**Four-axis SCARA robot arm, floor mounted**

**Who it is for**
- Builders of small assembly cells who pick, turn and place parts. They buy from dealers, who install the arm without a crane.
- 300 a year.

**What it must do**
- Reach 900 mm, and work in to 300 mm from the first axis or closer.
- Sweep 220° or more about the first axis.
- Lift stroke 300 mm, at 1.5 m/s or more with a light tool.
- Carry up to 10 kg, tool included.
- Tool speed in plan: 4 m/s or more.
- Turn a tool of 0.15 kg m² by half a turn in 0.5 s, then pause as long.
- Repeat within ±0.03 mm in plan.
- Hold the load up when power is cut.
- Know its position after six months switched off.

**What it must fit**
- Steel stand, top 300 × 230 mm: four M10 threads on a centred 190 × 178 mm rectangle, and holes for two 6 mm pins 180 mm apart, 47 mm behind the front threads. The base stays within the top, cables excepted.
- Customers' grippers clamp on 40 mm of a 20 mm round end, with an 8 mm hose through its middle.
- Our controller cabinet: 200 V, 1,400 W for all axes, one cable to the arm.
- For the customer, on the outer arm: eight inputs, eight outputs, three 6 mm air lines.

**Conditions**
- Dry factory hall, IP20. ISO 10218-1: mechanical stops on the two main axes.
- At most 40 kg, so that two people can set it down.

**Money and making**
- Works cost at most €7,000 without controller.
- We are a small robot builder with a metal shop. Tooling for the whole arm: at most €20,000. Two fitters build them all.

**Design reasoning**

## What the brief comes down to

Two equal links of 450 mm give the reach. To work in to 300 mm the elbow must fold by 2·arccos(150/450) = 141°. I take ±145°, which reaches in to 900·cos 72.5° = 271 mm. The shoulder gets ±125°.

The hard case is the stretched arm with 10 kg:

- **Inertia about the shoulder:** payload 10 × 0.9² = 8.1 kg m², second arm 13.4 × 0.645² = 5.6, first arm about 1. Together about 15 kg m².
- **Tilt on the shoulder:** payload 88 N m, second arm 85, first arm 20. Together about 193 N m.

The masses are estimates by link.

## Layout: where the weight and the cables go

| Choice | Taken | Rejected | What settles it |
|---|---|---|---|
| Main joints | strain-wave reducers, 80:1 | planetary gears | 3 arcmin of play is 0.8 mm at 900 mm |
| Lift and roll | one ball screw spline shaft, two driven nuts | slide with a roll motor at the tool | that motor would eat into the 10 kg and need moving cables |
| Elbow motor | on the second arm, shaft down | in the first arm | three motors then share one cable end |
| Cables | outside conduit from base to second arm | through the joints | the motor shafts fill the reducers' centres |
| Base and first arm | extrusions | castings | two fewer patterns and core boxes within the tooling limit |

## Torque and force, axis by axis

The motors are rated 600, 400, 200 and 200 W, which adds up to the 1,400 W allowed.

| Axis | Need | Given |
|---|---|---|
| Shoulder | 15 kg m² to 187.5°/s | 250 N m peak: at most 17 rad/s², full speed in 0.2 s or a little more, since the rotor takes its share; motor at 2,500 rpm |
| Elbow | about 100 N m to stay straight while the shoulder accelerates | 120 N m peak; 2,900 rpm at 217.5°/s |
| Lift | 105 N to hold 10 kg and the shaft | 155 N rated, 470 N peak |
| Roll | 0.15 × 50 rad/s² = 7.5 N m | 7.4 N m rated, 15 N m peak |

The lift's lead is 40 mm and its belt runs 20 to 36 teeth. At 2 m/s the motor turns at 5,400 rpm, under its limit of 6,000. Rated force holds only to 3,000 rpm, or 1.1 m/s.

Roll needs 12.66:1. One belt stage would need a 200-tooth wheel, about 320 mm across, so there are two: 16 to 60 and 16 to 54 teeth. Peak torque pulls 15/0.043 = 350 N in the second belt, which is therefore 20 wide; the first is 9.

**Both small motors need brakes.** With the screw nut locked and the spline nut free, the load could screw itself down, since 105 N on a 40 mm lead makes 0.67 N m. The lift brake holds 1.27 × 1.8 × 2π/0.04 = 359 N. The roll brake holds 16 N m.

## The shaft sets the height of the second arm

The shaft's length adds up: 40 free end and 10 collar, 137 for the nuts and buffer, 303 travel, 10 upper collar. That is 500 mm. The extra 3 mm keeps the controller's limits off the stops. The bore is 14, so the hose passes.

The spline nut is piloted in the casting. The screw nut sits on a bridge with 0.4 mm of play and is tightened only once the shaft has centred it, so the two nuts cannot fight each other.

## Base and shoulder as one drop-in unit

The shoulder motor hangs below the reducer. Its face lies at 130 mm and it is 100 long, so its end is 16.5 above the base's floor. That gives a base 150 high. Top plate, reducer, motor and first arm are joined on the bench and lowered in together; the four top-plate screws lie outside the turning ring, where a driver reaches each once the arm's rear end is swung toward it.

## Stopping a runaway arm

Two urethane bumpers under the first arm meet a steel block at about 126°. At the elbow, two M8 heads meet urethane pads at about 146°. Neither main joint has a brake; gravity does not drive them.

## Pieces, materials, processes

At 300 a year the extrusion dies serve 71 m of base and 174 m of arm.

| Piece | Material | Process | What it asks of the shape |
|---|---|---|---|
| Base | 6063-T6 | extruded, milled, anodised | constant section; T-slots and room come free |
| First arm | 6063-T6 | extruded, milled | 12 mm skins for threads, three cells |
| Second-arm frame | A356-T6 | sand cast, milled, painted | 2° draft, 6 mm floor, bores square to the milled rim |
| Cover | ABS | sheet formed over a tool | 3° draft, oversize screw holes |
| Shaft guard | ABS | cut from tube, glued into the cover | 44 mm bore, to pass the 40 mm collar |
| Top plate | C45 | milled, nickel plated | both centring bores, the reducer's and the motor's, in one set-up |
| Motor adapters, bearing cartridge | 6061-T6 | turned | round, with drilled circles |
| Motor plates, three alike | S235, 4 mm | laser, bored | slots tension every belt |
| Brackets and panels | DC01 | laser, some bent, zinc plated | flat blanks |
| Countershaft | C45 | turned, milled, ground | ground seats |
| Roll pulley, pinion | C10C | turned, milled, broached | soft enough to stake over the flanges |
| Other pulleys | 6061-T6; counter pulley 7075-T6 | turned, milled | loose flanges staked; one turned in place |

Reducers, motors, ball screw spline, belts, bearings, bumpers and connectors are bought.

## Wiring and memory

Eleven leads and three 4 mm air tubes fill 59% of the conduit's 19 mm bore. A clamp below each end fitting takes pull and twist. In the main connector an earthed barrier keeps motor power from the signals.

Three AA cells keep the encoders' turn counts: 2.4 Ah / 0.4 mA = 6,000 h, about eight months.

## Assembly and service

1. Build the shoulder unit on the bench and lower it into the base.
2. Fit elbow reducer, frame and elbow motor.
3. Fit the nuts, then the shaft from below, while no motor holds the nuts.
4. Hook each belt drive in with its plate slid 10 mm inward. Draw it out with a force gauge: 400 N on the second roll belt, 130 N on the others.
5. Fit bracket, conduit and rear plate as one pre-tested loom.
6. Set the zeros at the engraved marks, the lift's at its upper stop; fit caps and cover.

The loom comes off whole. The cells change from the front, and the cover has twelve screws.

## Check against the brief

| Target | Verdict |
|---|---|
| Reach 900, inner 300 mm | met: 900 and 271 |
| Sweep 220° | met: 250° |
| Stroke 300 mm | met: 303 between stops |
| Lift 1.5 m/s | to be tested: geared for 2 m/s in bursts, acceleration not yet proven |
| 10 kg | to be tested at full reach: lift and drives carry it, but the shoulder bearing takes 193 N m of tilt at rest and more in motion, which the supplier's rating must cover |
| Tool speed 4 m/s | met: 3.27 × 0.9 + 3.80 × 0.45 = 4.65 |
| Half turn in 0.5 s | met: 7.5 N m of 15 peak; 5.3 N m averaged over the pause, of 7.4 rated |
| ±0.03 mm | to be tested |
| Load held | met: 359 N against 105 |
| Six months off | met on cell capacity: eight |
| Stand | met: 206 wide of 230; 269 long of 300 with battery case and connector, at most 141 of 150 from the bolts' centre; bolts and pins match |
| Gripper end | met: 20 mm, 40 free; four ball grooves 0.9 deep run through it |
| Supply | **missed** at full load, else to be tested: the motors' outputs alone add up to 1,400 W and losses come on top, so they can't all run at full load together; the controller must cap their joint draw at 1,400 W, which is still to be set up and may slow the cycle. One cable: met, by one main connector |
| Inputs, outputs, air | met in number; **missed** in size: air narrows to a 2.5 mm bore inside. Run 6 mm tubes throughout, with full-bore unions; at 59% + 3 × (6² − 4²)/19² = 76% fill they need a wider conduit and clamps |
| IP20 | met: with the shaft down, its upper end lies 111 mm below the cover's 43 mm hole, which alone would leave the belts open to a finger. The shaft guard, a tube glued under the hole, reaches 4 mm below the buffer's top and leaves a gap of (44 − 40)/2 = 2 mm round it |
| ISO 10218-1 stops | **missed** at both joints: 33 J against 80 at the shoulder, 21 against 29 at the elbow; the larger stops are to be tested |
| 40 kg | met: about 35 |
| Cost and tooling | not costed; served by two extrusions, one main casting, a formed cover and shared motor plates. Quotes are needed before release, and the assembly must be timed to show whether two fitters can build 300 a year |

Weak spots, all still open:

- A shoulder bumper absorbs about 33 J, and an estimated 31 to 35 J reaches it in the worst crash, provided the elbow swings on; held stiff, the stretched arm would bring 80 J. It has no margin and must be renewed afterwards. Larger bumpers must take the 80 J, the spinning rotor's energy and the motor's push; the block and its fixings have to be worked out for that blow, and some spare sweep may go.
- An elbow pad absorbs about 21 J, pressed in by 7 mm at 75 mm from the axis. Second arm and load bring (10 × 0.45² + 13.4 × 0.195²) × 3.80²/2 = 18 J and the motor's push 120 × 7/75 = 11 J; larger stop heads and pads must take both and the rotor's energy, and still let the elbow fold by 141°.
- The countershaft's bearing stack has no shim, so some need fitting by hand; one has to be added under the retainer.
- The slotted motor plates have nothing to square them; they need a guide or a setting gauge.
- A few short M4 screws have little grip length; the preload they keep has to be worked out.
- The conduit's arch changes as the arm turns; its height and life need testing.
- The upper collar dips through the cover's hole and could catch a finger there; the cell's guarding must keep hands away while the arm runs. The buyers haven't confirmed that yet; failing it, a fixed hood must cover the shaft's travel.

## Soft stops and narrow air lines

Besides the smaller points above, three changes are not in the model that follows yet, and hold up its release: the larger bumpers with their block, the larger elbow stops, and the wider conduit. For the conduit, the end fittings, the base's slot and the lay of every lead have to be worked out anew.

design.py (build123d, millimetres) builds the pieces and their assembly, and ends with product, the parts list, where each made piece names the folder of its shop programs. Its other words: bodies: what moves as one, the first standing still; joins: how the copies of a body hold; joints: a tree, each at 0 in the pose drawn; stops: copies that meet at the end of a range; couples: gears, screws, belts and cables; cables: drawn only; order: each copy with the way it comes from, and how far; show: about six seconds of the product at work; stands: false if it is held, hung or bolted down; mounted: what a wall, door or bench holds; part_of: the larger machine; carries: the load of its use; yearly: how many are made in a year; spec: the ratings, loads, sizes and flows of such a product; drives: what moves each axis; tools: tool points with their payload; unit: two parts of one bought reducer or screw. Part 1 of 4:

FILE: design.py
"""Four-axis SCARA robot: 900 mm reach, 300 mm stroke, 10 kg, floor mounted."""

import functools
import math
from types import SimpleNamespace as Sizes

from build123d import *


def tan(angle):
    return math.tan(math.radians(angle))


def polar(radius, angle, x=0.0, y=0.0):
    return (x + radius * math.cos(math.radians(angle)), y + radius * math.sin(math.radians(angle)))


def bolt_circle(pcd, count, start=0.0, x=0.0):
    return [polar(pcd / 2, start + 360 * k / count, x) for k in range(count)]


def both_sides(*points):
    return [(x, side * y) for x, y in points for side in (-1, 1)]


def centre_distance(belt):
    """Between the two pulleys of a stock belt."""
    small, large = (teeth * BELT_PITCH / 2 / math.pi for teeth in belt.teeth)
    free = belt.length - math.pi * (small + large)
    return (free + math.sqrt(free**2 - 8 * (large - small) ** 2)) / 4


# ---- Axes
LINK = 450
SHOULDER_RANGE, ELBOW_RANGE, STROKE, ROLL_RANGE = 125, 145, 300, 360
OVERTRAVEL = 3  # of the shaft between its stops, beyond the stroke; the controller's limits lie half of it inside each
SHOULDER_POSE, ELBOW_POSE, LIFT_POSE, ROLL_POSE = -31, 48.5, 25, 70
# A pair of marks finds a joint's zero within one turn of its motor, and the encoder finds it within that turn; the lift's zero is its upper stop.
MARK = Sizes(w=1.5, depth=1, length=12)

# ---- Fits and threads
FIT = 0.04  # a pilot's clearance on diameter, off the spigot
PRESS, WIDE_PRESS, KEYED_PRESS = 0.05, 0.08, 0.03  # interference: up to 30 across, above that, and under a keyed hub
PIN_D, PIN_LENGTH, PIN_DEPTH, PIN_ROOM, DOWEL_FIT = 4, 12, 8, 5, 0.02  # a dowel's holes are reamed so much under and over
# A reducer's pilot centres it, so the pin that clocks it is a diamond: its head bears on two lands, across the radius, and gives 0.07 each way along the radius
DIAMOND = Sizes(head_d=3.98, land=1, flank=30)
EDGE, LEAD_IN, SEAL_LEAD_IN, PANEL_PLAY = 0.3, 0.5, 1, 0.4
PITCH = {3: 0.5, 4: 0.7, 5: 0.8, 6: 1, 8: 1.25, 10: 1.5, 12: 1.75, 25: 1.5}
TAP_DRILL = {3: 2.5, 4: 3.3, 5: 4.2, 6: 5, 8: 6.8, 12: 10.2}
CLEAR = {3: 3.4, 4: 4.5, 5: 5.5, 6: 6.6, 8: 9, 10: 11}
CAP_HEAD = {3: 5.5, 4: 7, 5: 8.5, 6: 10, 8: 13, 10: 16, 12: 18}  # ISO 4762
COUNTERBORE = {4: 7.5, 5: 9.5, 6: 11, 8: 14}
HEX_KEY = {3: 2.5, 4: 3, 5: 4, 6: 5, 8: 6, 10: 8, 12: 10}
DRILL_POINT = 140
SHEET, PANEL_T = 2, 3  # the panels are thick enough for M3 threads
SEAL_CORD, SEAL_GROOVE_W, SEAL_GROOVE_DEPTH = 1.5, 2, 1.15

# ---- Base: origin on the shoulder axis, on the mounting face
BASE_FRONT, BASE_REAR, BASE_H = -77, 159, 150
BASE_TOP_Y, BASE_ROUND, BASE_CORNER, BASE_BULGE, BASE_TUCK, BASE_WAIST = 65, 15, (80, 137), (83.5, 102.5), (79, 66), (74, 42)
BASE_BLEND = 10  # between the arcs of a flank
FOOT_Y, FOOT_H = 103, 14
RELIEF_Y, RELIEF_H = 70, 4
BASE_ROOM_Y, BASE_ROOM_R, BASE_FLOOR_Z, BASE_ROOF_Z, BASE_BAY = 63.5, 4, 13.5, 138, (70, 74, 124)
T_MOUTH, T_LIP, T_WIDTH, T_DEPTH = 4.5, 2, 7.5, 5  # T-slots for ISO 4032 M4 nuts
GROOVE_R, GROOVE_DEPTH = 1.2, 0.8
BASE_GROOVES = [22 + 4 * k for k in range(4)]
FOOT_BOLTS = both_sides((-54, 89), (136, 89))
FOOT_PINS, FOOT_PIN_D = both_sides((-7, 90)), 6  # 6 H7 for ISO 2338 pins
EARTH_HOLE = (95, 7)  # M4 in the rear end of a foot
END_SCREWS = [(side * 69, z) for z in (10, 58, 138) for side in (-1, 1)]
END_PLATE_W, END_PLATE_Z = 148, (4.5, 144)
END_THREAD = 10
TOP_PLATE_W, TOP_PLATE_T, TOP_HUB_D, TOP_HUB_PLAY, TOP_HUB_H, TOP_PILOT = 136, 7, 122, 0.2, 10, 3
TOP_SCREWS, TOP_SINK_D = both_sides((-57.5, 57.5), (57.5, 57.5)), 18  # outside the reducer's ring; a driver reaches each when the arm's rear end is swung toward it
TOP_PINS = [(-62, 26), (62, -26)]
BLOCK_X, BLOCK_SIZE, BLOCK_EDGE, BLOCK_SCREW_Y, BLOCK_SINK = 90, (20, 100, 40), 1, 38, 12
BLOCK_PIN = Sizes(d=10, length=24, y=18)  # two dowels take the bumpers' blow in shear
CONDUIT_X, CONDUIT_D, CONDUIT_THREAD = 137, 23, 25
CONDUIT_SLOT = Sizes(w=CONDUIT_THREAD + PANEL_PLAY, lip=4, nut_w=32, nut_x=CONDUIT_X - 4, tab_w=36)  # a T-slot, open to the rear, for the fitting and its nut
CONDUIT_ARCH = {"base": [(-8, 273, 99), (-25, 434, 90), (-5, 549, 70), (49, 642, 48)], "first arm": [(290, 751, 0), (433, 720, -26), (524, 651, -50), (566, 581, -68)]}
FITTING = Sizes(hex_af=42, hex_h=8, nut_d=42, height=27, stub=10, bore=20, sleeve_d=26, sleeve_h=11, insert_d=22, insert_bore=16, insert_z=(3, 15))
# What runs in the conduit, as (diameter, x, y) where it leaves the base. Each lead is twisted ETFE cores in a PUR jacket of its own, the power and encoder leads with a braid under it;
# the air tubes are 4 x 2.5. They fill 59% of its bore of 19, and in the clamps they bear on each other
BUNDLE = {"elbow power": (4.8, -5.9, 0), "lift power": (4.3, 4.8, 3.8), "roll power": (4.3, 6.2, -0.3), "lift brake": (2.6, 2.3, 1.5), "roll brake": (2.6, 2.8, -1), "button": (2.2, -1.4, 7.1),
          "elbow encoder": (4.6, -4.2, -4.3), "lift encoder": (4.6, 4.2, -4.2), "roll encoder": (4.6, 0, -6), "hand": (4.5, -0.7, -1.5), "earth": (1.8, -2, 5.2),
          "air 1": (4, -4.7, 4.2), "air 2": (4, -0.8, 2.7), "air 3": (4, 1.4, 6.1)}
# A DIN 3016 clamp under each fitting takes the loom's pull and twist; screwed shut, its liner is 0.6 smaller than the bundle
LOOM_CLAMP = Sizes(bore=16, liner_d=22, lip=1, band_t=1, w=12, screw=5, screw_y=18, ear=25, spacer_d=10, spacer_bore=5.3, base_z=123, arm_z=108)
BATTERY = Sizes(z=54, w=76, h=64, proud=8, body_w=70, body_h=56, depth=15, cell_pitch=17)
MAIN_PLUG = Sizes(z=54, thread=40, flat=19, hex_af=46, inside=12, mouth=35, floor=8, height=20, barrier=1.5)
# its contacts as (pin, pitch, rows of (height, count)): power above the earthed barrier, low voltage below it, 8 apart
MAIN_CONTACTS = [(1.6, 4.6, [(5, 7), (9, 6), (13, 4)]), (0.76, 2.4, [(-4.5, 13), (-7, 12), (-9.5, 12)])]
BASE_AIR = [(42, z) for z in (106, 84, 62)]
GROMMET_AT, GROMMET_HOLE = (42, 36), 16
BLANK_AT, BLANK_SIZE, BLANK_T, BLANK_WINDOW, BLANK_SCREW = (-43, 48), (18, 58), 1.5, (11, 36), 24
BOARD = Sizes(y=-37, z=107, w=48, h=52, t=1.6, stand=8, holes=both_sides((-20, 22), (20, 22)))
BOARD_SOCKETS = {"shoulder": (-14, 15), "elbow": (-14, 8), "lift": (-14, 1), "roll": (-14, -6), "trunk": (-6, -15), "battery": (15, 12)}

# ---- AC servo motors: origin on the flange face, shaft toward +z
MOTOR_600 = Sizes(watts=600, frame=80, flange=8, pcd=90, screw=5, pilot=70, shaft=19, reach=35, key=(6, 22), end_screw=5, stator=72, brake=0, encoder=28)
MOTOR_400 = Sizes(watts=400, frame=60, flange=7, pcd=70, screw=4, pilot=50, shaft=14, reach=30, key=(5, 18), end_screw=5, stator=68, brake=0, encoder=22)
MOTOR_200 = Sizes(watts=200, frame=60, flange=7, pcd=70, screw=4, pilot=50, shaft=11, reach=30, key=(4, 18), end_screw=4, stator=54, brake=32, encoder=22)
MOTOR_PILOT_H, MOTOR_SHOULDER_Z = 3, 3.5
KEY_SEAT = {4: (2.5, 1.8), 5: (3, 2.3), 6: (3.5, 2.8)}  # DIN 6885: depth in the shaft, depth in the hub
SOCKET = Sizes(wall=2, out=6, grip=5, plug_out=8, boot=14)
MOUTHS = {"power": (13, 8), "brake": (9, 9), "encoder": (16, 5)}  # no plug goes into the socket of another circuit

# ---- Hat-type strain-wave reducers: origin on the circular spline's face, output toward +z
SHOULDER = Sizes(size=32, ratio=80, motor=MOTOR_600, ring_d=142, ring_from=15, height=44, spline_d=110, cup_d=81, screw=5, sink=5.5, ring_pcd=132, ring_start=0, spline_pcd=100,
                 ring_seal=116, spline_seal=87, adapter_seal=81, motor_seal=74, port=84, deck=14, adapter_d=120, adapter_pcd=108, hub_d=38, hub_pcd=31)
ELBOW = Sizes(size=25, ratio=80, motor=MOTOR_400, ring_d=110, ring_from=14, height=36, spline_d=85, cup_d=61, screw=4, sink=4.5, ring_pcd=102, ring_start=15, spline_pcd=77,
              ring_seal=90, spline_seal=67, adapter_seal=61, motor_seal=54, port=64, deck=10, adapter_d=106, adapter_pcd=94, hub_d=31, hub_pcd=24)
RING_SCREWS, SPLINE_SCREWS, RING_PILOT = 12, 16, 4
SPLINE_PIN_ANGLE = 45
ADAPTER_T, ADAPTER_SPIGOT, ADAPTER_SEAL_Z = 10, 7, 13.5
WAVE_WASHER_T = 3

# ---- First arm: origin on the shoulder axis, on its underside; the elbow lies toward -x
BEAM_Z, BEAM_H, BEAM_REAR, BEAM_FRONT = 194, 72, 73, -LINK - 58
BEAM_BULGE, BEAM_EDGE_Y, BEAM_TOP_R, BEAM_FOOT_R = (79, 31), (75, 73), 11, 6
BEAM_GROOVES = [21 + 5 * k for k in range(4)]
BEAM_SKIN, BEAM_CELL_R, BEAM_CELLS = 12, 1.5, [(-70, -29), (-24, 24), (29, 70)]
CAP_SCREWS = [(side * 67.5, z) for z in (8, 63.5) for side in (-1, 1)]
BUMPERS, BUMPER = both_sides((-106, 36)), Sizes(d=30, h=12, screw=12, length=16, bond=0.05)  # they meet the stop block at 126 degrees, over 8 of their height
BUMPER_CORE = Sizes(head_d=14, flange_d=26, flange_t=3, key=8)  # its flange bears on the beam, and passes over the block
ELBOW_STOPS = both_sides((-LINK + 73, 18))  # they meet the pads on the frame's lug at 146 degrees
EYE_HOLE = (-160, -44)  # M8 for the lifting eye, over the centre of mass with the shoulder at 0 and the elbow folded to +145

# ---- Second arm: origin on the elbow axis, on the rim of the frame; the shaft lies toward -x
RIM_Z, NOSE_X = 338, -LINK
RIM_R, RIM_T, RIM_SLOPE = (62, 75), 11, 6  # radii at the nose and at the elbow
TUB_R, TUB_Z, CAST_DRAFT, CAST_EDGE = (54, 66.5), -59, 2, 0.5  # the edges where a milled face meets the cast skin are broken by CAST_EDGE
TROUGH_R, FLOOR_Z, CAST_WALL = (48.5, 60), -53, 6
SUMP_Z, PULLEY_SUMP_D, PINION_SUMP_D = -54.5, 92, 54  # milled in the floor, under the second roll belt's flanges
TOOLING_HOLES = both_sides((-300, 25), (-105, 25))  # they hold the casting while it is bored, and drain the trough
NOSE_Z, NOSE_FACE_R, BOSS_Z = -75, 43, -70.5
RECESS_Z, RECESS = -32, [(-328, 75), (-313, 44), (-88, 46), (0, 78)]
LUG_X, LUG_W = -80, 36
ELBOW_PAD = Sizes(length=15, t=12, h=10.5, r=3, between=15)  # one in a rebate of each flank of the lug
CLAMP_PAD_X, CLAMP_PAD_D, CLAMP_PAD_Z = -180, 36, -63
ACCESSORY_X, ACCESSORY_Y, ACCESSORY_Z = (NOSE_X + 60, NOSE_X + 85), 25, -62
ACCESSORY_THREAD, ACCESSORY_DEPTH = 6, 7.2  # M4, blind and flat-bottomed, so that no screw reaches the belt above
ELBOW_FACE_Z = BEAM_Z + BEAM_H - RING_PILOT + ELBOW.height - RIM_Z
DECK_Z, DECK_X, DECK_D, CAST_STOCK = ELBOW_FACE_Z + ELBOW.deck, -71, 108, 2.5
POCKET_D, POCKET_Z = 114, ELBOW_FACE_Z - 5

# ---- Ball screw spline, 20 across with two starts of 40 lead, with a flanged support bearing round each nut
SHAFT_D, SHAFT_BORE, SHAFT_LENGTH, SHAFT_LEAD, SHAFT_STARTS, SHAFT_Z = 20, 14, 500, 40, 2, -183
NUT = Sizes(flange_d=72, flange_t=6, ring_d=56, ring_h=18, pcd=64, body_d=43.5, face_pcd=36, nose_d=35)
SPLINE_FLANGE_Z, SPLINE_NUT_Z, NUT_SEAT_D = -68, (-108, -45), 74
SHAFT_CLOCK, NUT_MARK_Z = -125, -7  # the shaft's and the collars' angle from the spline nut's zero mark, and where that begins
SCREW_FLANGE_Z, SCREW_NUT_Z = 6, (-25, 21)
COLLAR = Sizes(d=40, t=10, slit=1.5, screw_x=14.5, seat=4, set_z=4, free_end=40)
SET_POCKET_D, SET_POCKET_DEPTH = 4.2, 1  # in the shaft, for each collar's set screw
CIRCLIP = Sizes(wire=2, groove_r=1.1, gap=3, from_end=2.5, room_d=22.2)  # DIN 7993 A20, shut in by the upper collar
BUFFER_D, BUFFER_T = 40, 8
BRIDGE = Sizes(boss_d=84, play=0.4, ear=[(25, 58), (-8, 58), (-25, 52)], screws=both_sides((-17, 50), (17, 53)), pins=both_sides((0, 53)))

# ---- Belt drives, HTD 5M
BELT_PITCH, CORD_LINE, BELT_BACK = 5, 0.57, 1.7  # the cords run 0.57 above a pulley's tips
TOOTH_R, TOOTH_DEPTH, TOOTH_FLARE = 1.6, 2.16, 8
LIFT_BELT = Sizes(length=790, width=9, face=11, teeth=(20, 36), z=-21)
FIRST_BELT = Sizes(length=450, width=9, face=11, teeth=(16, 60), z=19)
SECOND_BELT = Sizes(length=400, width=20, face=22, teeth=(16, 54), z=-40)  # it bears 560 N; the peak torque pulls 350 and the brake 375
LIFT_X = NOSE_X + centre_distance(LIFT_BELT)
COUNTER_X = NOSE_X + centre_distance(SECOND_BELT)
ROLL_X = COUNTER_X + centre_distance(FIRST_BELT)
# A plate slides in by 10 for its belt to pass the flanges. A force gauge in its pull holes then draws it out: 400 N on the second roll belt, 130 N on the others.
PLATE = Sizes(length=88, width=104, t=4, slots=both_sides((-32, 46), (32, 46)), travel=12, slide=10, pull_holes=both_sides((37, 33)), pull_d=5)
PLATE_SCREWS = [(x + PLATE.travel / 2 - PLATE.slide, y) for x, y in PLATE.slots]
POST_H, PAD_D = 30, 14
FLANGE_T, SMALL_FLANGE, LARGE_FLANGE, SCREW_PULLEY_FLANGE, SPLINE_PULLEY_FLANGE, COUNTER_FLANGE_D = 1.5, (19, 30), (25, 37), (50, 62), (78, 90), 100
NUT_PULLEY = Sizes(bore=24, web=4, pocket=70, relief=58, register=4)
STAKE = Sizes(land=1, bite=0.8, over=0.7, t=0.5)  # a flange's seat runs on past it by land; a ring punch takes a bite of that, and spreads it over the flange
PULLEY_HUB_D, PULLEY_SINK_D, ROLL_HUB_D = 22, 20, 17
COUNTER = Sizes(d=12, lower_z=-24, upper_z=0, spacer_d=16, key=(4, 12), key_z=16.5, top_z=24)
BEARING = Sizes(bore=12, d=28, w=8, inner_d=17.1, seal_d=24)  # 6001-2RS
CARTRIDGE = Sizes(flange_d=80, barrel_d=36, lip_d=24.5, lip_t=2)
RETAINER_T, END_WASHER_D, END_WASHER_T = 1.5, 16, 3
DISH_D, DISH_WEB, DISH_HUB, DISH_HOLES = 82, 5, 21, bolt_circle(56, 6)

# ---- Cover, in the second arm's frame
COVER_WALL, COVER_DRAFT, COVER_BLEND = 2.5, 3, 3
COVER_HOLE, COVER_WASHER = 4.2, 0.5  # the shell can shrink and swell under its screws' washers
CROWN_Z, CROWN_X, CROWN_R, CROWN_EDGE = 154, -210, 395, 12
HUMP_R, HUMP_REAR_X = (51, 62), -116
SADDLE_Z, SADDLE_X, SADDLE_FOOT_X, SADDLE_SWEEP, SADDLE_EDGE, LEDGE_Z = 135, -127, -164, 28, 5, (11, 29)
BACK_X, BACK_ROUND = 63, 17
TURRET_Z, TURRET_R, TURRET_EDGE, TURRET_HOLE = 150, 31, 4, 43
SHAFT_GUARD = Sizes(bore=44, d=50, foot=25)  # its foot stands round the buffer, clear of the screw nut
WELL_X, WELL_W, PANEL_Z = -54, 88, 126
WINDOW_X, WINDOW_W, WINDOW_R = -40, 46, 8
SIDE_SCREWS, NOTCH_W = both_sides((-229, 63)), 10
NOSE_SCREW_R, NOSE_SCREW_ANGLE = 56, 39
RIM_SCREWS = SIDE_SCREWS + both_sides(polar(NOSE_SCREW_R, 180 - NOSE_SCREW_ANGLE, NOSE_X))
WELL_SCREWS = both_sides((-44, 28), (34, 28))
BACK_SCREWS = [(side * 28, z) for z in (35, 100) for side in (-1, 1)]

# ---- Harness bracket and user panel
BRACKET = Sizes(front_x=-58, w=66, toe_x=(-79, -64), toe_w=100, heel_x=73, heel_w=36, neck_z=14, bend_r=3)
TOE_SCREWS, HEEL_SCREWS = both_sides((-72, 43)), both_sides((68, 11))
ARM_CONDUIT_X = -13
# A rail on the bracket carries the lift and roll motors' leads to their plugs; the ties stand at (x, z) on its outer face
RAIL = Sizes(y=37, foot_y=12, z=(67, 122), web_x=-80, arm_x=-168, arm_w=14, bend_r=2, screws=[(20, 82), (20, 108)], tie_slot=(4.2, 2.5))
TIES = {"Lift": [(-72, 74)], "Roll": [(-72, 115), (-160, 115)]}
TIE = Sizes(w=3.6, t=1, span=9, rise=1.7, head=(4, 5, 6))
TIED_LAY = {"encoder": (2.3, 2.2), "power": (2.2, -2.3), "brake": (5, -0.2)}  # out from the rail, and up
LUG_T = 0.8
PANEL_THREAD, PANEL_HEX = 10, 12  # M10 x 1 on the air unions and the push button
BUTTON_Z, ARM_AIR, HAND_PLUG = 110, [(y, 95) for y in (-15, 0, 15)], Sizes(z=80, w=26, h=8, screw_y=17)


# ==== Features that many pieces share

DOWN = (Align.CENTER, Align.CENTER, Align.MAX)
UP = (Align.CENTER, Align.CENTER, Align.MIN)


def on_top(points, z):
    """Places on a face that looks up."""
    return [Location((x, y, z)) for x, y in points]


def beneath(points, z):
    """Places on a face that looks down."""
    return [Location((x, y, z), (180, 0, 0)) for x, y in points]


def on_radius(points, z):
    """Places on a face that looks up, whose +x looks away from the Z axis."""
    return [Location((x, y, z), math.degrees(math.atan2(y, x))) for x, y in points]


def on_end(points, x, way):
    """Places (y, z) on a face that looks along x."""
    return [Location((x, y, z), (0, 90 * way, 0)) for y, z in points]


def drill(places, d, depth):
    with Locations(*places):
        Cylinder(d / 2, depth, align=DOWN, mode=Mode.SUBTRACT)


def core_depth(d, thread):
    """A blind hole is drilled three pitches deeper than its thread."""
    return thread + 3 * PITCH[d]


def tap_blind(places, d, thread):
    core, depth = TAP_DRILL[d] / 2, core_depth(d, thread)
    hole = turned([(0, 0), (d / 2, 0), (d / 2, -thread), (core, -thread), (core, -depth), (0, -depth - core / tan(DRILL_POINT / 2))])
    with Locations(*places):
        add(hole, mode=Mode.SUBTRACT)


def lead_in(places, d, size=LEAD_IN):
    with Locations(*places):
        Cone(d / 2, d / 2 + size, size, align=DOWN, mode=Mode.SUBTRACT)


def zero_mark(place):
    """An engraved line, from place toward its +x."""
    with BuildSketch(place) as line:
        SlotCenterPoint((MARK.length / 2, 0), (0, 0), MARK.w)
    extrude(line.sketch, -MARK.depth, mode=Mode.SUBTRACT)


def on_round(d, angle, z):
    """A place on a cylinder about Z, whose +x looks down."""
    return Rot(0, 0, angle) * Location((d / 2, 0, z), (0, 90, 0))


def chamfered(corners):
    """The points of a profile; a third number on a corner is its chamfer."""
    points = []
    for k, (r, z, *size) in enumerate(corners):
        if not size:
            points.append((r, z))
            continue
        for other in (corners[k - 1], corners[(k + 1) % len(corners)]):
            step = size[0] / math.dist((r, z), other[:2])
            points.append((r + (other[0] - r) * step, z + (other[1] - z) * step))
    return points


def turned(corners):
    """A profile of (radius, z) revolved about Z."""
    with BuildPart() as body:
        with BuildSketch(Plane.XZ):
            Polygon(*chamfered(corners), align=None)
        revolve(axis=Axis.Z)
    return body.part


def tube_profile(bore, d, z0, z1, *chamfer):
    return [(r, z, *chamfer) for r, z in ((bore / 2, z0), (d / 2, z0), (d / 2, z1), (bore / 2, z1))]


def tube(bore, d, z0, z1):
    return turned(tube_profile(bore, d, z0, z1))


def hexagon(across_flats, z0, z1, mode=Mode.ADD):
    with BuildSketch(Plane.XY.offset(z0)) as flats:
        RegularPolygon(across_flats / 2, 6, major_radius=False)
    extrude(flats.sketch, z1 - z0, mode=mode)


def hub_keyway(bore, width, z0, z1):
    """DIN 6885, toward +x."""
    with Locations((0, 0, z0)):
        Box(bore / 2 + KEY_SEAT[width][1], width, z1 - z0, align=(Align.MIN, Align.CENTER, Align.MIN), mode=Mode.SUBTRACT)


def key_place(d, width, z):
    """The floor of a shaft's keyway, which opens toward +x."""
    return Location((d / 2 - KEY_SEAT[width][0], 0, z), (0, 90, 0))


def shaft_keyway(d, key, z):
    with BuildSketch(key_place(d, key[0], z)) as slot:
        SlotOverall(key[1], key[0])
    extrude(slot.sketch, key[0], mode=Mode.SUBTRACT)


def hull(x0, r0, x1, r1):
    """Two circles on the X axis and the tangents that join them."""
    a = 90 + math.degrees(math.asin((r1 - r0) / (x1 - x0)))
    with BuildSketch() as plan:
        with BuildLine():
            ThreePointArc(polar(r0, a, x0), (x0 - r0, 0), polar(r0, -a, x0))
            Line(polar(r0, -a, x0), polar(r1, -a, x1))
            ThreePointArc(polar(r1, -a, x1), (x1 + r1, 0), polar(r1, a, x1))
            Line(polar(r1, a, x1), polar(r0, a, x0))
        make_face()
    return plan.sketch


def arm_plan(radii, z, grow=0.0):
    return Pos(0, 0, z) * hull(NOSE_X, radii[0] + grow, 0, radii[1] + grow)


# ==== Standard parts


def screw_shank(d, length):
    tip = min(0.12 * d, 0.6)
    return [(0, -length), (d / 2, -length, tip)]


@functools.cache
def make_cap_screw(d, length, washer=0):
    """ISO 4762; washer is the thickness of a captive one."""
    under = [(d, 0), (d, washer), (CAP_HEAD[d] / 2, washer)] if washer else [(CAP_HEAD[d] / 2, 0)]
    with BuildPart() as screw:
        add(turned([*screw_shank(d, length - washer), (d / 2, 0), *under, (CAP_HEAD[d] / 2, washer + d, d / 10), (0, washer + d)]))
        hexagon(HEX_KEY[d], washer + 0.45 * d, washer + d, Mode.SUBTRACT)
    return screw.part


@functools.cache
def make_sunk_screw(d, length):
    """ISO 10642."""
    with BuildPart() as screw:
        add(turned([*screw_shank(d, length), (d / 2, -0.62 * d), (1.12 * d, 0), (0, 0)]))
        hexagon(5, -0.4 * d, 0, Mode.SUBTRACT)
    return screw.part


@functools.cache
def make_pan_screw(d, length, washer=0):
    """ISO 7045; washer is the thickness of a captive one."""
    head, height = {3: (5.6, 2.4), 4: (8, 3.1)}[d]
    under = [(d + 0.5, 0), (d + 0.5, washer), (head / 2, washer)] if washer else [(head / 2, 0)]
    with BuildPart() as screw:
        add(turned([*screw_shank(d, length - washer), (d / 2, 0), *under, (head / 2, washer + height), (0, washer + height)]))
        fillet(screw.edges().sort_by(Axis.Z)[-1], 0.55 * height)
        with Locations((0, 0, washer + height)):
            for angle in (0, 90):
                Box(d, d / 5, 0.6 * height, rotation=(0, 0, angle), align=DOWN, mode=Mode.SUBTRACT)
    return screw.part


@functools.cache
def make_set_screw():
    """ISO 4026 M4 x 8."""
    with BuildPart() as screw:
        add(turned([*screw_shank(4, 8), (2, 0), (0, 0)]))
        hexagon(2, -3, 0, Mode.SUBTRACT)
    return screw.part


def make_dowel(d=PIN_D, length=PIN_LENGTH):
    """ISO 2338."""
    return turned([(0, 0), (d / 2, 0, d / 10), (d / 2, length, d / 10), (0, length)])


@functools.cache
def make_diamond_pin():
    """Origin where the round shank ends and the head begins; the lands look along Y."""
    shank, head, top, edge = PIN_D / 2, DIAMOND.head_d / 2, PIN_LENGTH - PIN_DEPTH, PIN_D / 10
    waist = DIAMOND.land / 2 + math.sqrt(head**2 - (DIAMOND.land / 2) ** 2) * tan(DIAMOND.flank)
    with BuildPart() as pin:
        add(turned([(0, -PIN_DEPTH), (shank, -PIN_DEPTH, edge), (shank, 0), (head, 0), (head, top, edge), (0, top)]))
        with BuildSketch():
            Circle(PIN_D)
            Polygon((waist, 0), (0, waist / tan(DIAMOND.flank)), (-waist, 0), (0, -waist / tan(DIAMOND.flank)), align=None, mode=Mode.SUBTRACT)
        extrude(amount=top, mode=Mode.SUBTRACT)
    return pin.part


def make_key(width, length):
    """DIN 6885 A."""
    with BuildPart() as key:
        with BuildSketch():
            SlotOverall(length, width)
        extrude(amount=width)
    return key.part


def make_o_ring(bore):
    with BuildPart() as ring:
        Torus((bore + SEAL_CORD) / 2, SEAL_CORD / 2)
    return ring.part


def make_lock_nut(thread, across_flats, height):
    with BuildPart() as nut:
        hexagon(across_flats, 0, height)
        drill([Pos(0, 0, height)], thread, height)
    return nut.part


def make_post():
    """Hexagon standoff M5, male and female."""
    with BuildPart() as post:
        hexagon(8, 0, POST_H)
        add(turned([*screw_shank(5, 10), (2.5, 0), (0, 0)]))
        drill([Pos(0, 0, POST_H)], 5, PAD_THREAD)
    return post.part


def make_standoff():
    """Self-clinching, M3."""
    return tube(3, 4.2, 0, BOARD.stand)


def make_cell():
    """IEC LR6."""
    return turned([(0, 0), (7.15, 0, 0.4), (7.15, 49.1, 0.4), (2.55, 49.1), (2.55, 50.3), (0, 50.3)])


def make_bearing_inner():
    b = BEARING
    return turned([(b.bore / 2, 0, 0.3), (b.inner_d / 2, 0), (b.inner_d / 2, b.w), (b.bore / 2, b.w, 0.3)])


def make_bearing_outer():
    b, sunk = BEARING, 0.5
    return turned([(b.inner_d / 2 + 0.02, sunk), (b.seal_d / 2, sunk), (b.seal_d / 2, 0), (b.d / 2, 0, 0.3), (b.d / 2, b.w, 0.3), (b.seal_d / 2, b.w), (b.seal_d / 2, b.w - sunk), (b.inner_d / 2 + 0.02, b.w - sunk)])


# ==== Servo motors


def motor_holes(m):
    return bolt_circle(m.pcd, 4, 45)


def motor_sockets(m):
    """Heights of the sockets for power, brake and encoder."""
    return {"power": 10 - m.stator, "brake": -m.stator - m.brake / 2, "encoder": -m.stator - m.brake - m.encoder / 2}


def motor_block(m, z0, z1):
    """The square body, with a flute along each corner for the flange screws."""
    with BuildSketch(Plane.XY.offset(z0)) as plan:
        Rectangle(m.frame, m.frame)
        with PolarLocations(m.pcd / 2 + 10, 4, 45):
            SlotCenterToCenter(20, 2.75 * m.screw, mode=Mode.SUBTRACT)
    extrude(plan.sketch, z1 - z0)


def plug_nose(which, tight=0.0):
    """Its cut corner is the key."""
    w, h = ((size + tight) / 2 for size in MOUTHS[which])
    with BuildSketch(Plane.YZ) as nose:
        Polygon(*chamfered([(-w, -h), (w, -h), (w, h, 2.5), (-w, h)]), align=None)
    return nose.sketch


def plug_shell(which, length):
    Box(length, *(size + 2 * SOCKET.wall for size in MOUTHS[which]), align=(Align.MIN, Align.CENTER, Align.CENTER))


def motor_socket(m, which):
    z = motor_sockets(m)[which]
    with Locations((m.frame / 2, 0, z)):
        plug_shell(which, SOCKET.out)
    extrude(Pos(m.frame / 2 + SOCKET.out, 0, z) * plug_nose(which), -SOCKET.grip, mode=Mode.SUBTRACT)


def make_stator(m):
    journal, gap = m.shaft / 2 + 2.02, m.frame / 4 + 0.5
    with BuildPart() as stator:
        with BuildSketch():
            RectangleRounded(m.frame, m.frame, 4)
        extrude(amount=-m.flange)
        motor_block(m, -m.stator, -m.flange)
        add(turned([(0, 0), ((m.pilot - FIT) / 2, 0), ((m.pilot - FIT) / 2, MOTOR_PILOT_H, LEAD_IN), (0, MOTOR_PILOT_H)]))
        add(turned([(0, -m.stator), (journal, -m.stator), (journal, 8 - m.stator), (gap, 8 - m.stator), (gap, -12), (journal, -12), (journal, MOTOR_PILOT_H), (0, MOTOR_PILOT_H)]), mode=Mode.SUBTRACT)
        drill(on_top(motor_holes(m), 0), CLEAR[m.screw], m.flange)
        motor_socket(m, "power")
    return stator.part


def make_rotor(m):
    """Shaft, magnets, brake disc and code disc."""
    journal, magnets, code = m.shaft / 2 + 2, m.frame / 4, motor_sockets(m)["encoder"]
    disc = motor_sockets(m)["brake"]
    brake = [(4, disc - 2), (magnets + 5, disc - 2), (magnets + 5, disc + 2), (4, disc + 2)] if m.brake else []
    with BuildPart() as rotor:
        add(turned([(0, code - 1), (magnets, code - 1), (magnets, code + 1), (4, code + 1), *brake, (4, -m.stator), (journal, -m.stator), (journal, 8.1 - m.stator), (magnets, 8.1 - m.stator),
                    (magnets, -12.1), (journal, -12.1), (journal, MOTOR_SHOULDER_Z), (m.shaft / 2 - 0.01, MOTOR_SHOULDER_Z), (m.shaft / 2 - 0.01, m.reach, LEAD_IN), (0, m.reach)]))
        shaft_keyway(m.shaft, m.key, motor_key_z(m))
        drill([Pos(0, 0, m.reach)], m.end_screw, 12)
    return rotor.part


def motor_key_z(m):
    return m.reach - 2 - m.key[1] / 2


def make_brake(m):
    with BuildPart() as brake:
        motor_block(m, -m.stator - m.brake, -m.stator)
        drill([Pos(0, 0, -m.stator)], 9, m.brake)
        drill([Pos(0, 0, motor_sockets(m)["brake"] + 2.2)], m.frame / 2 + 11, 4.4)
        motor_socket(m, "brake")
    return brake.part


def make_encoder(m):
    top = -m.stator - m.brake
    with BuildPart() as encoder:
        motor_block(m, top - m.encoder, top)
        drill([Pos(0, 0, top)], m.frame / 2 + 8, m.encoder - 4)
        motor_socket(m, "encoder")
    return encoder.part


@functools.cache
def make_motor_plug(which):
    """An angled plug; its lead leaves toward +y."""
    with BuildPart() as plug:
        plug_shell(which, SOCKET.plug_out)
        extrude(plug_nose(which, PRESS), -SOCKET.grip)
        with Locations((SOCKET.plug_out / 2, 0, 0)):
            Cylinder(3.5, SOCKET.boot, rotation=(-90, 0, 0), align=UP)
    return plug.part


def plug_place(m, which):
    return Pos(m.frame / 2 + SOCKET.out, 0, motor_sockets(m)[which])


# ==== Strain-wave joints

SPLINE_THREAD, RACE, RUN = 10, 4, 0.03


def spline_holes(r):
    return bolt_circle(r.spline_pcd, SPLINE_SCREWS, 180 / SPLINE_SCREWS)


def ring_holes(r, x=0.0):
    return bolt_circle(r.ring_pcd, RING_SCREWS, r.ring_start, x)


def spline_pin(r, side=1):
    """A diamond pin between two screws clocks each face of a reducer; side is -1 if that hangs upside down."""
    return [polar(r.spline_pcd / 2, side * SPLINE_PIN_ANGLE)]


def ring_pin(r, x=0.0):
    return [polar(r.ring_pcd / 2, r.ring_start - 180 / RING_SCREWS, x)]


def adapter_holes(r):
    return bolt_circle(r.adapter_pcd, 4)


def wave_holes(r):
    return bolt_circle(r.hub_pcd, 3, 60)


def motor_face(r):
    return -r.deck - ADAPTER_T


def shaft_end(r):
    return motor_face(r) + r.motor.reach


def seal_groove(bore, z, into):
    """Corners of a face groove, from its inner edge to its outer."""
    mid, floor = (bore + SEAL_CORD) / 2, z + into * SEAL_GROOVE_DEPTH
    return [(mid - SEAL_GROOVE_W / 2, z), (mid - SEAL_GROOVE_W / 2, floor), (mid + SEAL_GROOVE_W / 2, floor), (mid + SEAL_GROOVE_W / 2, z)]


def raceway(radius, z, play=0.0):
    """The outline of a row of rollers or balls, going up."""
    return [(radius + play, z - RACE), (radius + RACE + play, z), (radius + play, z + RACE)]


def make_circular_spline(r):
    """With the inner ring of the crossed-roller bearing; no teeth or rollers are drawn."""
    cup, rim, top = r.cup_d / 2, (r.spline_d - FIT) / 2, r.height - 6
    with BuildPart() as spline:
        add(turned([(cup + 1.1, 0), *seal_groove(r.spline_seal, 0, 1), (rim, 0, LEAD_IN), *raceway(rim, (r.ring_from + top) / 2), (rim, top), (cup + 3, top), (cup + 3, r.ring_from), (cup + 1.1, r.ring_from)]))
        drill(beneath(spline_holes(r), 0), r.screw, SPLINE_THREAD)
        drill(beneath(spline_pin(r), 0), PIN_D + DOWEL_FIT, PIN_ROOM)
    return spline.part


def make_flexspline(r):
    """With the outer ring of the crossed-roller bearing."""
    cup, bore, rim, h = r.cup_d / 2 + RUN, (r.spline_d - FIT) / 2, (r.ring_d - FIT) / 2, r.height
    with BuildPart() as hat:
        add(turned([(cup, 1, 0.3), (cup + 1, 1), (cup + 1, h - 4), (bore + RUN, h - 4), *raceway(bore, (r.ring_from + h - 6) / 2, RUN)[::-1], (bore + RUN, r.ring_from), (rim, r.ring_from, LEAD_IN),
                    (rim, h, LEAD_IN), *seal_groove(r.ring_seal, h, -1)[::-1], (bore - 2, h), (bore - 2, h - 3), (cup, h - 3)]))
        drill(on_top(ring_holes(r), h), CLEAR[r.screw], h - r.ring_from)
        drill(on_top(ring_pin(r), h), PIN_D + DOWEL_FIT, PIN_ROOM)
        if r is SHOULDER:
            zero_mark(on_round(2 * rim, -90, r.ring_from + MARK.length / 2))
    return hat.part


def make_wave_generator(r):
    bore, hub, cam, top = r.motor.shaft / 2, r.hub_d / 2, r.cup_d / 2, shaft_end(r)
    with BuildPart() as wave:
        add(turned([(bore, -5, LEAD_IN), (hub, -5), (hub, 2), (cam, 2, LEAD_IN), (cam, top, LEAD_IN), (cam - 2, top), (cam - 2, top - 2), (cam - 7, top - 2), (cam - 7, top), (bore, top)]))
        hub_keyway(r.motor.shaft, r.motor.key[0], -5, top)
        drill(on_top(wave_holes(r), top), 3, 7)
    return wave.part


def wave_washer_outline(r):
    with BuildSketch() as washer:
        Circle(r.hub_d / 2 + 1)
        Circle(CLEAR[r.motor.end_screw] / 2, mode=Mode.SUBTRACT)
        with Locations(*wave_holes(r)):
            Circle(CLEAR[3] / 2, mode=Mode.SUBTRACT)
    return washer.sketch


def plate(outline, thickness):
    with BuildPart() as flat:
        extrude(outline, thickness)
    return flat.part


def make_shoulder_wave_washer():
    return plate(wave_washer_outline(SHOULDER), WAVE_WASHER_T)


def make_elbow_wave_washer():
    return plate(wave_washer_outline(ELBOW), WAVE_WASHER_T)


def adapter_profile(r):
    """Between a motor's flange, at z = 0, and the port of its joint."""
    rim, spigot, pilot, bore, top = r.adapter_d / 2, (r.port - FIT) / 2, r.motor.pilot / 2, r.hub_d / 2 + 2, ADAPTER_T + ADAPTER_SPIGOT
    root, (z0, z1) = r.port / 2 - SEAL_GROOVE_DEPTH, (ADAPTER_SEAL_Z - SEAL_GROOVE_W / 2, ADAPTER_SEAL_Z + SEAL_GROOVE_W / 2)
    return [(pilot, 0, LEAD_IN), (rim, 0, LEAD_IN), (rim, ADAPTER_T), (spigot, ADAPTER_T), (spigot, z0), (root, z0), (root, z1), (spigot, z1), (spigot, top, LEAD_IN),
            (bore, top), (bore, MOTOR_PILOT_H + 1), (pilot, MOTOR_PILOT_H + 1)]


def motor_adapter(r):
    with BuildPart() as adapter:
        add(turned(adapter_profile(r)))
        add(turned(seal_groove(r.motor_seal, 0, 1)), mode=Mode.SUBTRACT)
        drill(beneath(adapter_holes(r), 0), CLEAR[5], ADAPTER_T)
        drill(beneath(motor_holes(r.motor), 0), r.motor.screw, ADAPTER_T)
    return adapter.part


def make_shoulder_adapter():
    return motor_adapter(SHOULDER)


def make_elbow_adapter():
    return motor_adapter(ELBOW)


# ==== Base

BLOCK_SCREWS, BLOCK_PINS = both_sides((BLOCK_X, BLOCK_SCREW_Y)), both_sides((BLOCK_X, BLOCK_PIN.y))
ADAPTER_THREAD = 8


def base_outline(stock=0.0):
    """The outside of the extrusion with its T-slots, as (y, z); stock lies on the top and under the feet."""
    slot_y, slot_z = BASE_BULGE
    with BuildSketch() as outline:
        with BuildLine():
            Polyline((0, RELIEF_H), (RELIEF_Y, RELIEF_H), (RELIEF_Y + RELIEF_H, 0), (RELIEF_Y + RELIEF_H, -stock - 1), (FOOT_Y, -stock - 1), (FOOT_Y, FOOT_H), (BASE_WAIST[0], FOOT_H), BASE_WAIST)
            TangentArc(BASE_WAIST, BASE_TUCK, tangent=(0, 1))
            ThreePointArc(BASE_TUCK, BASE_BULGE, BASE_CORNER)
            RadiusArc(BASE_CORNER, (BASE_TOP_Y, BASE_H), -BASE_ROUND)
            Polyline((BASE_TOP_Y, BASE_H), (BASE_TOP_Y - 2, BASE_H + stock), (0, BASE_H + stock), (0, RELIEF_H))
        make_face()
        with Locations((0, -stock)):
            Rectangle(3 * FOOT_Y, 2, align=(Align.CENTER, Align.MAX), mode=Mode.SUBTRACT)
        fillet([v for v in outline.vertices() if abs(v.Y - FOOT_H) < 0.1], 1)
        fillet([v for v in outline.vertices() if any(math.dist((v.X, v.Y), corner) < 0.1 for corner in (BASE_TUCK, BASE_CORNER))], BASE_BLEND)
        with Locations((slot_y, slot_z)):
            Rectangle(2 * T_LIP + 1, T_MOUTH, mode=Mode.SUBTRACT)
        with Locations((slot_y - T_LIP - T_DEPTH / 2, slot_z)):
            RectangleRounded(T_DEPTH, T_WIDTH, 0.5, mode=Mode.SUBTRACT)
        mirror(about=Plane.YZ)
    return outline.sketch


def base_hollows():
    """The extrusion's grooves and room."""
    with BuildSketch() as hollows:
        with Locations(*[(side * (BASE_WAIST[0] + GROOVE_R - GROOVE_DEPTH), z) for z in BASE_GROOVES for side in (-1, 1)]):
            Circle(GROOVE_R)
        with Locations((0, (BASE_FLOOR_Z + BASE_ROOF_Z) / 2)):
            RectangleRounded(2 * BASE_ROOM_Y, BASE_ROOF_Z - BASE_FLOOR_Z, BASE_ROOM_R)
        with Locations((0, (BASE_BAY[1] + BASE_BAY[2]) / 2)):
            RectangleRounded(2 * BASE_BAY[0], BASE_BAY[2] - BASE_BAY[1], 6)
    return hollows.sketch


BASE_ROOF = BASE_H - BASE_ROOF_Z


def make_base():
    s = CONDUIT_SLOT
    with BuildPart() as base:
        extrude(Plane.YZ.offset(BASE_FRONT) * base_outline(), BASE_REAR - BASE_FRONT, dir=(1, 0, 0))
        soles = [e for e in base.edges().filter_by(Axis.X).group_by(Axis.Z)[0] if abs(e.center().Y) > FOOT_Y - EDGE]
        chamfer([*base.faces().filter_by(Axis.X).edges(), *soles], EDGE)
        extrude(Plane.YZ.offset(BASE_FRONT) * base_hollows(), BASE_REAR - BASE_FRONT, dir=(1, 0, 0), mode=Mode.SUBTRACT)
        drill(on_top([(0, 0)], BASE_H), TOP_HUB_D, BASE_ROOF + BASE_ROOM_R)
        lead_in(on_top([(0, 0)], BASE_H), TOP_HUB_D)
        drill(on_top(TOP_SCREWS + BLOCK_SCREWS, BASE_H), 8, BASE_ROOF + 1)
        drill(on_top(TOP_PINS, BASE_H), PIN_D - DOWEL_FIT, PIN_DEPTH)
        drill(on_top(BLOCK_PINS, BASE_H), BLOCK_PIN.d + DOWEL_FIT, BASE_ROOF)
        for end, width, height in ((CONDUIT_X, s.w, BASE_ROOF), (s.nut_x, s.nut_w, BASE_ROOF - s.lip)):
            with BuildSketch(Plane.XY.offset(BASE_ROOF_Z)):
                SlotCenterPoint((BASE_REAR, 0), (end, 0), width)
            extrude(amount=height, mode=Mode.SUBTRACT)
        drill(beneath(FOOT_BOLTS, 0), CLEAR[10], FOOT_H)
        drill(beneath(FOOT_PINS, 0), FOOT_PIN_D, FOOT_H)
        tap_blind(on_end(END_SCREWS, BASE_FRONT, -1) + on_end(END_SCREWS + [EARTH_HOLE], BASE_REAR, 1), 4, END_THREAD)
    return base.part


def top_plate_outline():
    with BuildSketch() as outline:
        RectangleRounded(TOP_PLATE_W, TOP_PLATE_W, 2)
    return outline.sketch


TOP_MARK = Location((0, -SHOULDER.spline_d / 2 - 3, TOP_PLATE_T), -90)


def make_top_plate():
    """Origin on the base's top; it comes out upward with the reducer and the motor on it."""
    r, seat = SHOULDER, TOP_PLATE_T - TOP_PILOT
    with BuildPart() as top:
        extrude(top_plate_outline(), TOP_PLATE_T)
        add(turned([(0, -TOP_HUB_H), ((TOP_HUB_D - TOP_HUB_PLAY) / 2, -TOP_HUB_H, LEAD_IN), ((TOP_HUB_D - TOP_HUB_PLAY) / 2, 0), (0, 0)]))
        drill(on_top([(0, 0)], TOP_PLATE_T), r.spline_d, TOP_PILOT)
        lead_in(on_top([(0, 0)], TOP_PLATE_T), r.spline_d)
        drill(on_top([(0, 0)], seat), r.port, r.deck)
        lead_in(beneath([(0, 0)], -TOP_HUB_H), r.port, SEAL_LEAD_IN)
        drill(beneath(spline_holes(r), -TOP_HUB_H), CLEAR[r.screw], r.deck)
        drill(beneath(spline_holes(r), -TOP_HUB_H), COUNTERBORE[r.screw], r.sink)
        tap_blind(beneath(adapter_holes(r), -TOP_HUB_H), 5, ADAPTER_THREAD)
        drill(on_top(TOP_SCREWS, TOP_PLATE_T), CLEAR[8], TOP_PLATE_T)
        lead_in(on_top(TOP_SCREWS, TOP_PLATE_T), CLEAR[8], (TOP_SINK_D - CLEAR[8]) / 2)
        drill(on_top(TOP_PINS, TOP_PLATE_T), PIN_D + DOWEL_FIT, TOP_PLATE_T)
        drill(on_top(spline_pin(r), seat), PIN_D - DOWEL_FIT, PIN_DEPTH)
        zero_mark(TOP_MARK)
    return top.part


def make_stop_block():
    holes = on_top(both_sides((0, BLOCK_SCREW_Y)), BLOCK_SIZE[2])
    with BuildPart() as block:
        with BuildSketch():
            RectangleRounded(*BLOCK_SIZE[:2], BLOCK_EDGE)
        extrude(amount=BLOCK_SIZE[2])
        drill(holes, CLEAR[8], BLOCK_SIZE[2])
        drill(holes, COUNTERBORE[8], BLOCK_SINK)
        drill(beneath(both_sides((0, BLOCK_PIN.y)), 0), BLOCK_PIN.d - DOWEL_FIT, BLOCK_PIN.length - BASE_ROOF)
    return block.part


def end_plate_outline():
    """As (y, z)."""
    with BuildSketch() as outline:
        with Locations((0, sum(END_PLATE_Z) / 2)):
            RectangleRounded(END_PLATE_W, END_PLATE_Z[1] - END_PLATE_Z[0], 3)
        with Locations(*END_SCREWS):
            Circle(CLEAR[4] / 2, mode=Mode.SUBTRACT)
    return outline.sketch


def front_plate_outline():
    with BuildSketch() as outline:
        add(end_plate_outline())
        with Locations((0, BATTERY.z)):
            Rectangle(BATTERY.body_w + 0.4, BATTERY.body_h + 0.4, mode=Mode.SUBTRACT)
    return outline.sketch


def make_front_plate():
    return plate(front_plate_outline(), SHEET)


BLANK_SCREWS = [(BLANK_AT[0], BLANK_AT[1] + side * BLANK_SCREW) for side in (-1, 1)]
BOARD_POSTS = [(BOARD.y - u, BOARD.z + v) for u, v in BOARD.holes]
STANDOFF_HOLE, REAR_EARTH, REAR_CLAMP = 4.2, (-2, LOOM_CLAMP.base_z), (LOOM_CLAMP.screw_y, LOOM_CLAMP.base_z)

def rear_plate_outline():
    """Without the holes that are drilled."""
    with BuildSketch() as outline:
        add(end_plate_outline())
        with Locations((0, BASE_H)):  # a tab shuts the conduit's slot
            RectangleRounded(CONDUIT_SLOT.tab_w, BASE_ROOF, 2, align=(Align.CENTER, Align.MAX))
        for points, d in (([(0, MAIN_PLUG.z)], MAIN_PLUG.thread + PANEL_PLAY), (BASE_AIR, PANEL_THREAD + PANEL_PLAY), ([GROMMET_AT], GROMMET_HOLE), ([REAR_EARTH], CLEAR[4]),
                          ([REAR_CLAMP], CLEAR[LOOM_CLAMP.screw])):
            with Locations(*points):
                Circle(d / 2, mode=Mode.SUBTRACT)
        with Locations((0, MAIN_PLUG.z + MAIN_PLUG.flat + PANEL_PLAY / 2)):  # a flat keeps the connector from turning
            Rectangle(MAIN_PLUG.thread, 2, align=(Align.CENTER, Align.MIN))
        with Locations(BLANK_AT):
            RectangleRounded(*BLANK_WINDOW, 2, mode=Mode.SUBTRACT)
    return outline.sketch


def make_rear_plate():
    with BuildPart() as rear:
        extrude(rear_plate_outline(), PANEL_T)
        drill(on_top(BLANK_SCREWS, PANEL_T), 3, PANEL_T)
        drill(on_top(BOARD_POSTS, PANEL_T), STANDOFF_HOLE, PANEL_T)
    return rear.part


def blank_panel_outline():
    """Covers the spare window for a separate I/O connector."""
    with BuildSketch() as outline:
        RectangleRounded(*BLANK_SIZE, 3)
        with Locations((0, -BLANK_SCREW), (0, BLANK_SCREW)):
            Circle(CLEAR[3] / 2, mode=Mode.SUBTRACT)
    return outline.sketch


def make_blank_panel():
    return plate(blank_panel_outline(), BLANK_T)


def make_encoder_board():
    """Gathers the four encoder leads and feeds them from the battery."""
    with BuildPart() as board:
        with BuildSketch():
            Rectangle(BOARD.w, BOARD.h)
            with Locations(*BOARD.holes):
                Circle(1.6, mode=Mode.SUBTRACT)
        extrude(amount=BOARD.t)
    return board.part


CASE_FLANGE, CELL_Z, CELL_ROOM, LID_HOOK_X, LID_HOOK_Z = 6, -3, (14.7, 50.7), 30, -1
SNAP = Sizes(w=10, lead_in=3, lid_ramp=0.8)  # the lid's hooks have a ramp behind the catch, so that it pulls off by hand
CASE_TONGUE = Sizes(t=1.5, slit=1, root_z=-13, catch_z=-SHEET - 0.2)  # slit free of each side wall, it springs out behind the front plate
CELLS = [k * BATTERY.cell_pitch for k in (-1, 0, 1)]


def barb(x, z, size, way, ramp=0):
    """A catch along y whose face, at z, looks up, square or falling by ramp; it stands out from x by size, that way."""
    with BuildSketch(Plane.XZ) as tooth:
        Polygon(*[(x, z), (x + way * size, z - ramp), (x, z - ramp - SNAP.lead_in)][::-way], align=None)
    return extrude(tooth.sketch, SNAP.w / 2, both=True, mode=Mode.PRIVATE)


def make_battery_case():
    """Origin on the front plate's face; it snaps into the window."""
    b, tongue = BATTERY, CASE_TONGUE
    with BuildPart() as case:
        with BuildSketch():
            RectangleRounded(b.w, b.h, 1.5)
        extrude(amount=CASE_FLANGE)
        Box(b.body_w, b.body_h, b.depth, align=DOWN)
        with BuildSketch(Plane.XZ):
            with Locations(*[(x, CELL_Z + 5) for x in CELLS]):
                SlotCenterToCenter(10, CELL_ROOM[0], rotation=90)
        extrude(amount=CELL_ROOM[1] / 2, both=True, mode=Mode.SUBTRACT)
        for way in (-1, 1):
            with Locations((way * (LID_HOOK_X + 1), 0, LID_HOOK_Z)):
                Box(5, 30, LID_HOOK_Z - tongue.root_z, align=DOWN, mode=Mode.SUBTRACT)
            with Locations((way * (b.body_w - tongue.t) / 2, 0, tongue.root_z)):
                Box(tongue.t, SNAP.w + 2 * tongue.slit, LID_HOOK_Z - tongue.root_z, align=UP, mode=Mode.SUBTRACT)
                Box(tongue.t, SNAP.w, tongue.catch_z - tongue.root_z, align=UP)
            add(barb(way * b.body_w / 2, tongue.catch_z, 0.8, way))
            with Locations((way * (LID_HOOK_X - 0.75), 0, CASE_FLANGE)):
                Box(3.5, SNAP.w + 0.4, 8, align=DOWN, mode=Mode.SUBTRACT)
    return case.part


def make_battery_lid():
    b = BATTERY
    with BuildPart() as lid:
        with BuildSketch(Plane.XY.offset(CASE_FLANGE)):
            RectangleRounded(b.w, b.h, 1.5)
        extrude(amount=b.proud - CASE_FLANGE)
        with BuildSketch(Plane.XY.offset(b.proud)):
            with Locations((8 - b.w / 2, 0)):
                SlotOverall(16, 4, rotation=90)
        extrude(amount=-1, mode=Mode.SUBTRACT)
        for way in (-1, 1):
            with Locations((way * (LID_HOOK_X + 0.4), 0, CASE_FLANGE)):
                Box(1, SNAP.w, CASE_FLANGE - LID_HOOK_Z + SNAP.lid_ramp + SNAP.lead_in, align=DOWN)
            add(barb(way * (LID_HOOK_X + 0.9), LID_HOOK_Z, 0.5, way, SNAP.lid_ramp))
    return lid.part


def make_main_connector():
    """Jam-nut receptacle; origin on the plate's face."""
    m = MAIN_PLUG
    with BuildPart() as shell:
        hexagon(m.hex_af, 0, 5)
        add(turned([(0, -PANEL_T - m.inside), (m.thread / 2, -PANEL_T - m.inside, 1), (m.thread / 2, m.height, 1), (0, m.height)]))
        drill([Pos(0, 0, m.height)], m.mouth, m.height - m.floor)
        with Locations((0, m.flat, 0)):
            Box(m.thread, 2, PANEL_T + m.inside, align=(Align.CENTER, Align.MIN, Align.MAX), mode=Mode.SUBTRACT)
        with Locations((0, 0, m.floor)):
            Box(m.mouth + 1, m.barrier, 10, align=UP)
        with Locations((0, -m.mouth / 2, m.floor)):
            Box(3, 3, 10, align=UP)
        for pin, pitch, rows in MAIN_CONTACTS:
            for y, count in rows:
                with Locations((0, y, m.floor)), GridLocations(pitch, 0, count, 1):
                    Cylinder(pin / 2, 8, align=UP)
    return shell.part


@functools.cache
def make_air_union():
    """Reducing bulkhead union, for 6 x 4 tube outside and 4 x 2.5 inside."""
    with BuildPart() as union:
        hexagon(PANEL_HEX, 0, 4)
        add(turned([(0, -12), (PANEL_THREAD / 2, -12, LEAD_IN), (PANEL_THREAD / 2, 8), (5.5, 8), (5.5, 9.5), (0, 9.5)]))
        drill([Pos(0, 0, 9.5)], 6, 9)
        drill(beneath([(0, 0)], -12), 4, 9)
        drill([Pos(0, 0, 9.5)], 2.5, 21.5)
    return union.part


def make_grommet():
    """Blind."""
    r = GROMMET_HOLE / 2
    return turned([(0, 0), (r - 2, 0), (r - 2, -PANEL_T - 1.5), (r + 1.5, -PANEL_T - 1.5, 1), (r + 1.5, -PANEL_T), (r, -PANEL_T), (r, 0), (r + 3, 0), (r + 3, 1.5, 1), (0, 1.5)])


@functools.cache
def make_conduit_fitting():
    """Origin on the face that it is screwed to."""
    f = FITTING
    with BuildPart() as fitting:
        add(turned([(0, -f.stub), (CONDUIT_THREAD / 2, -f.stub, 1), (CONDUIT_THREAD / 2, 0), (f.nut_d / 2 - 1, 0), (f.nut_d / 2 - 1, f.hex_h + 1), (f.nut_d / 2, f.hex_h + 1), (f.nut_d / 2, f.height), (0, f.height)]))
        fillet(fitting.edges().sort_by(Axis.Z)[-1], 3)
        with Locations((0, 0, f.hex_h + 1)):
            with PolarLocations(f.nut_d / 2 + 7, 6, 30):
                Cylinder(8, f.height - f.hex_h - 6, align=UP, mode=Mode.SUBTRACT)
        hexagon(f.hex_af, 0, f.hex_h)
        add(tube(f.hex_af + 4, 2 * f.hex_af, 0, f.hex_h), mode=Mode.SUBTRACT)
        drill([Pos(0, 0, f.height)], f.bore, f.height + f.stub)
        drill([Pos(0, 0, f.height)], f.insert_d, f.height - f.insert_z[0])
        drill([Pos(0, 0, f.height)], f.sleeve_d, f.height - f.insert_z[1])
    return fitting.part


@functools.cache
def make_conduit_insert():
    """A slit sponge bush, wrapped round the bundle, keeps the leads off the fitting's edges."""
    f = FITTING
    with BuildPart() as insert:
        add(tube(f.insert_bore, f.insert_d, *f.insert_z))
        Box(f.insert_d, 0.5, f.height, align=(Align.MIN, Align.CENTER, Align.MIN), mode=Mode.SUBTRACT)
    return insert.part


def make_conduit_sleeve():
    f = FITTING
    foot, top = f.insert_z[1], f.height + f.sleeve_h
    return turned([(f.bore / 2, foot), (f.sleeve_d / 2, foot), (f.sleeve_d / 2, top, 0.5), (CONDUIT_D / 2, top), (CONDUIT_D / 2, foot + 2), (f.bore / 2, foot + 2)])


CLAMP_R = LOOM_CLAMP.liner_d / 2 + LOOM_CLAMP.band_t
CLAMP_EAR = on_end([(LOOM_CLAMP.screw_y, 0)], CLAMP_R, 1)[0]


@functools.cache
def make_loom_clamp():
    """The band, as screwed shut round the bundle along Z; its two ends lie on each other, and on a spacer toward +x."""
    c = LOOM_CLAMP
    with BuildPart() as band:
        with BuildSketch():
            Circle(CLAMP_R)
            with Locations((CLAMP_R, 0)):
                Rectangle(2 * c.band_t, c.ear, align=(Align.MAX, Align.MIN))
            Circle(c.liner_d / 2, mode=Mode.SUBTRACT)
        extrude(amount=c.w / 2, both=True)
        drill([CLAMP_EAR], CLEAR[c.screw], 2 * c.band_t)
    return band.part


@functools.cache
def make_clamp_liner():
    """Its lips cover the band's edges."""
    c = LOOM_CLAMP
    with BuildPart() as liner:
        add(turned(tube_profile(c.bore, 2 * (CLAMP_R + c.lip), -c.w / 2 - c.lip, c.w / 2 + c.lip, LEAD_IN)))
        add(tube(c.liner_d, 2 * c.liner_d, -c.w / 2, c.w / 2), mode=Mode.SUBTRACT)
    return liner.part


def make_clamp_spacer(length):
    return tube(LOOM_CLAMP.spacer_bore, LOOM_CLAMP.spacer_d, 0, length)


# ==== First arm


def beam_outline():
    """The outside of the extrusion, as (y, z)."""
    (bulge, level), (foot, top) = BEAM_BULGE, BEAM_EDGE_Y
    with BuildSketch() as outline:
        with BuildLine():
            for side in (-1, 1):
                ThreePointArc((side * foot, 0), (side * bulge, level), (side * top, BEAM_H))
            Line((-foot, 0), (foot, 0))
            Line((-top, BEAM_H), (top, BEAM_H))
        make_face()
        fillet(outline.vertices().group_by(Axis.Y)[-1], BEAM_TOP_R)
        fillet(outline.vertices().group_by(Axis.Y)[0], BEAM_FOOT_R)
    return outline.sketch


def beam_hollows():
    """The extrusion's grooves and cells."""
    flank = max(beam_outline().edges().filter_by(GeomType.CIRCLE), key=lambda e: e.radius * e.center().X)
    centre, reach = flank.arc_center, flank.radius + GROOVE_R - GROOVE_DEPTH
    with BuildSketch() as hollows:
        with Locations(*[(side * (centre.X + math.sqrt(reach**2 - (z - centre.Y) ** 2)), z) for z in BEAM_GROOVES for side in (-1, 1)]):
            Circle(GROOVE_R)
        for y0, y1 in BEAM_CELLS:
            with Locations(((y0 + y1) / 2, BEAM_H / 2)):
                RectangleRounded(y1 - y0, BEAM_H - 2 * BEAM_SKIN, BEAM_CELL_R)
    return hollows.sketch


BEAM_MARK = Location((-LINK, -ELBOW.ring_d / 2 - 5, BEAM_H), -90)
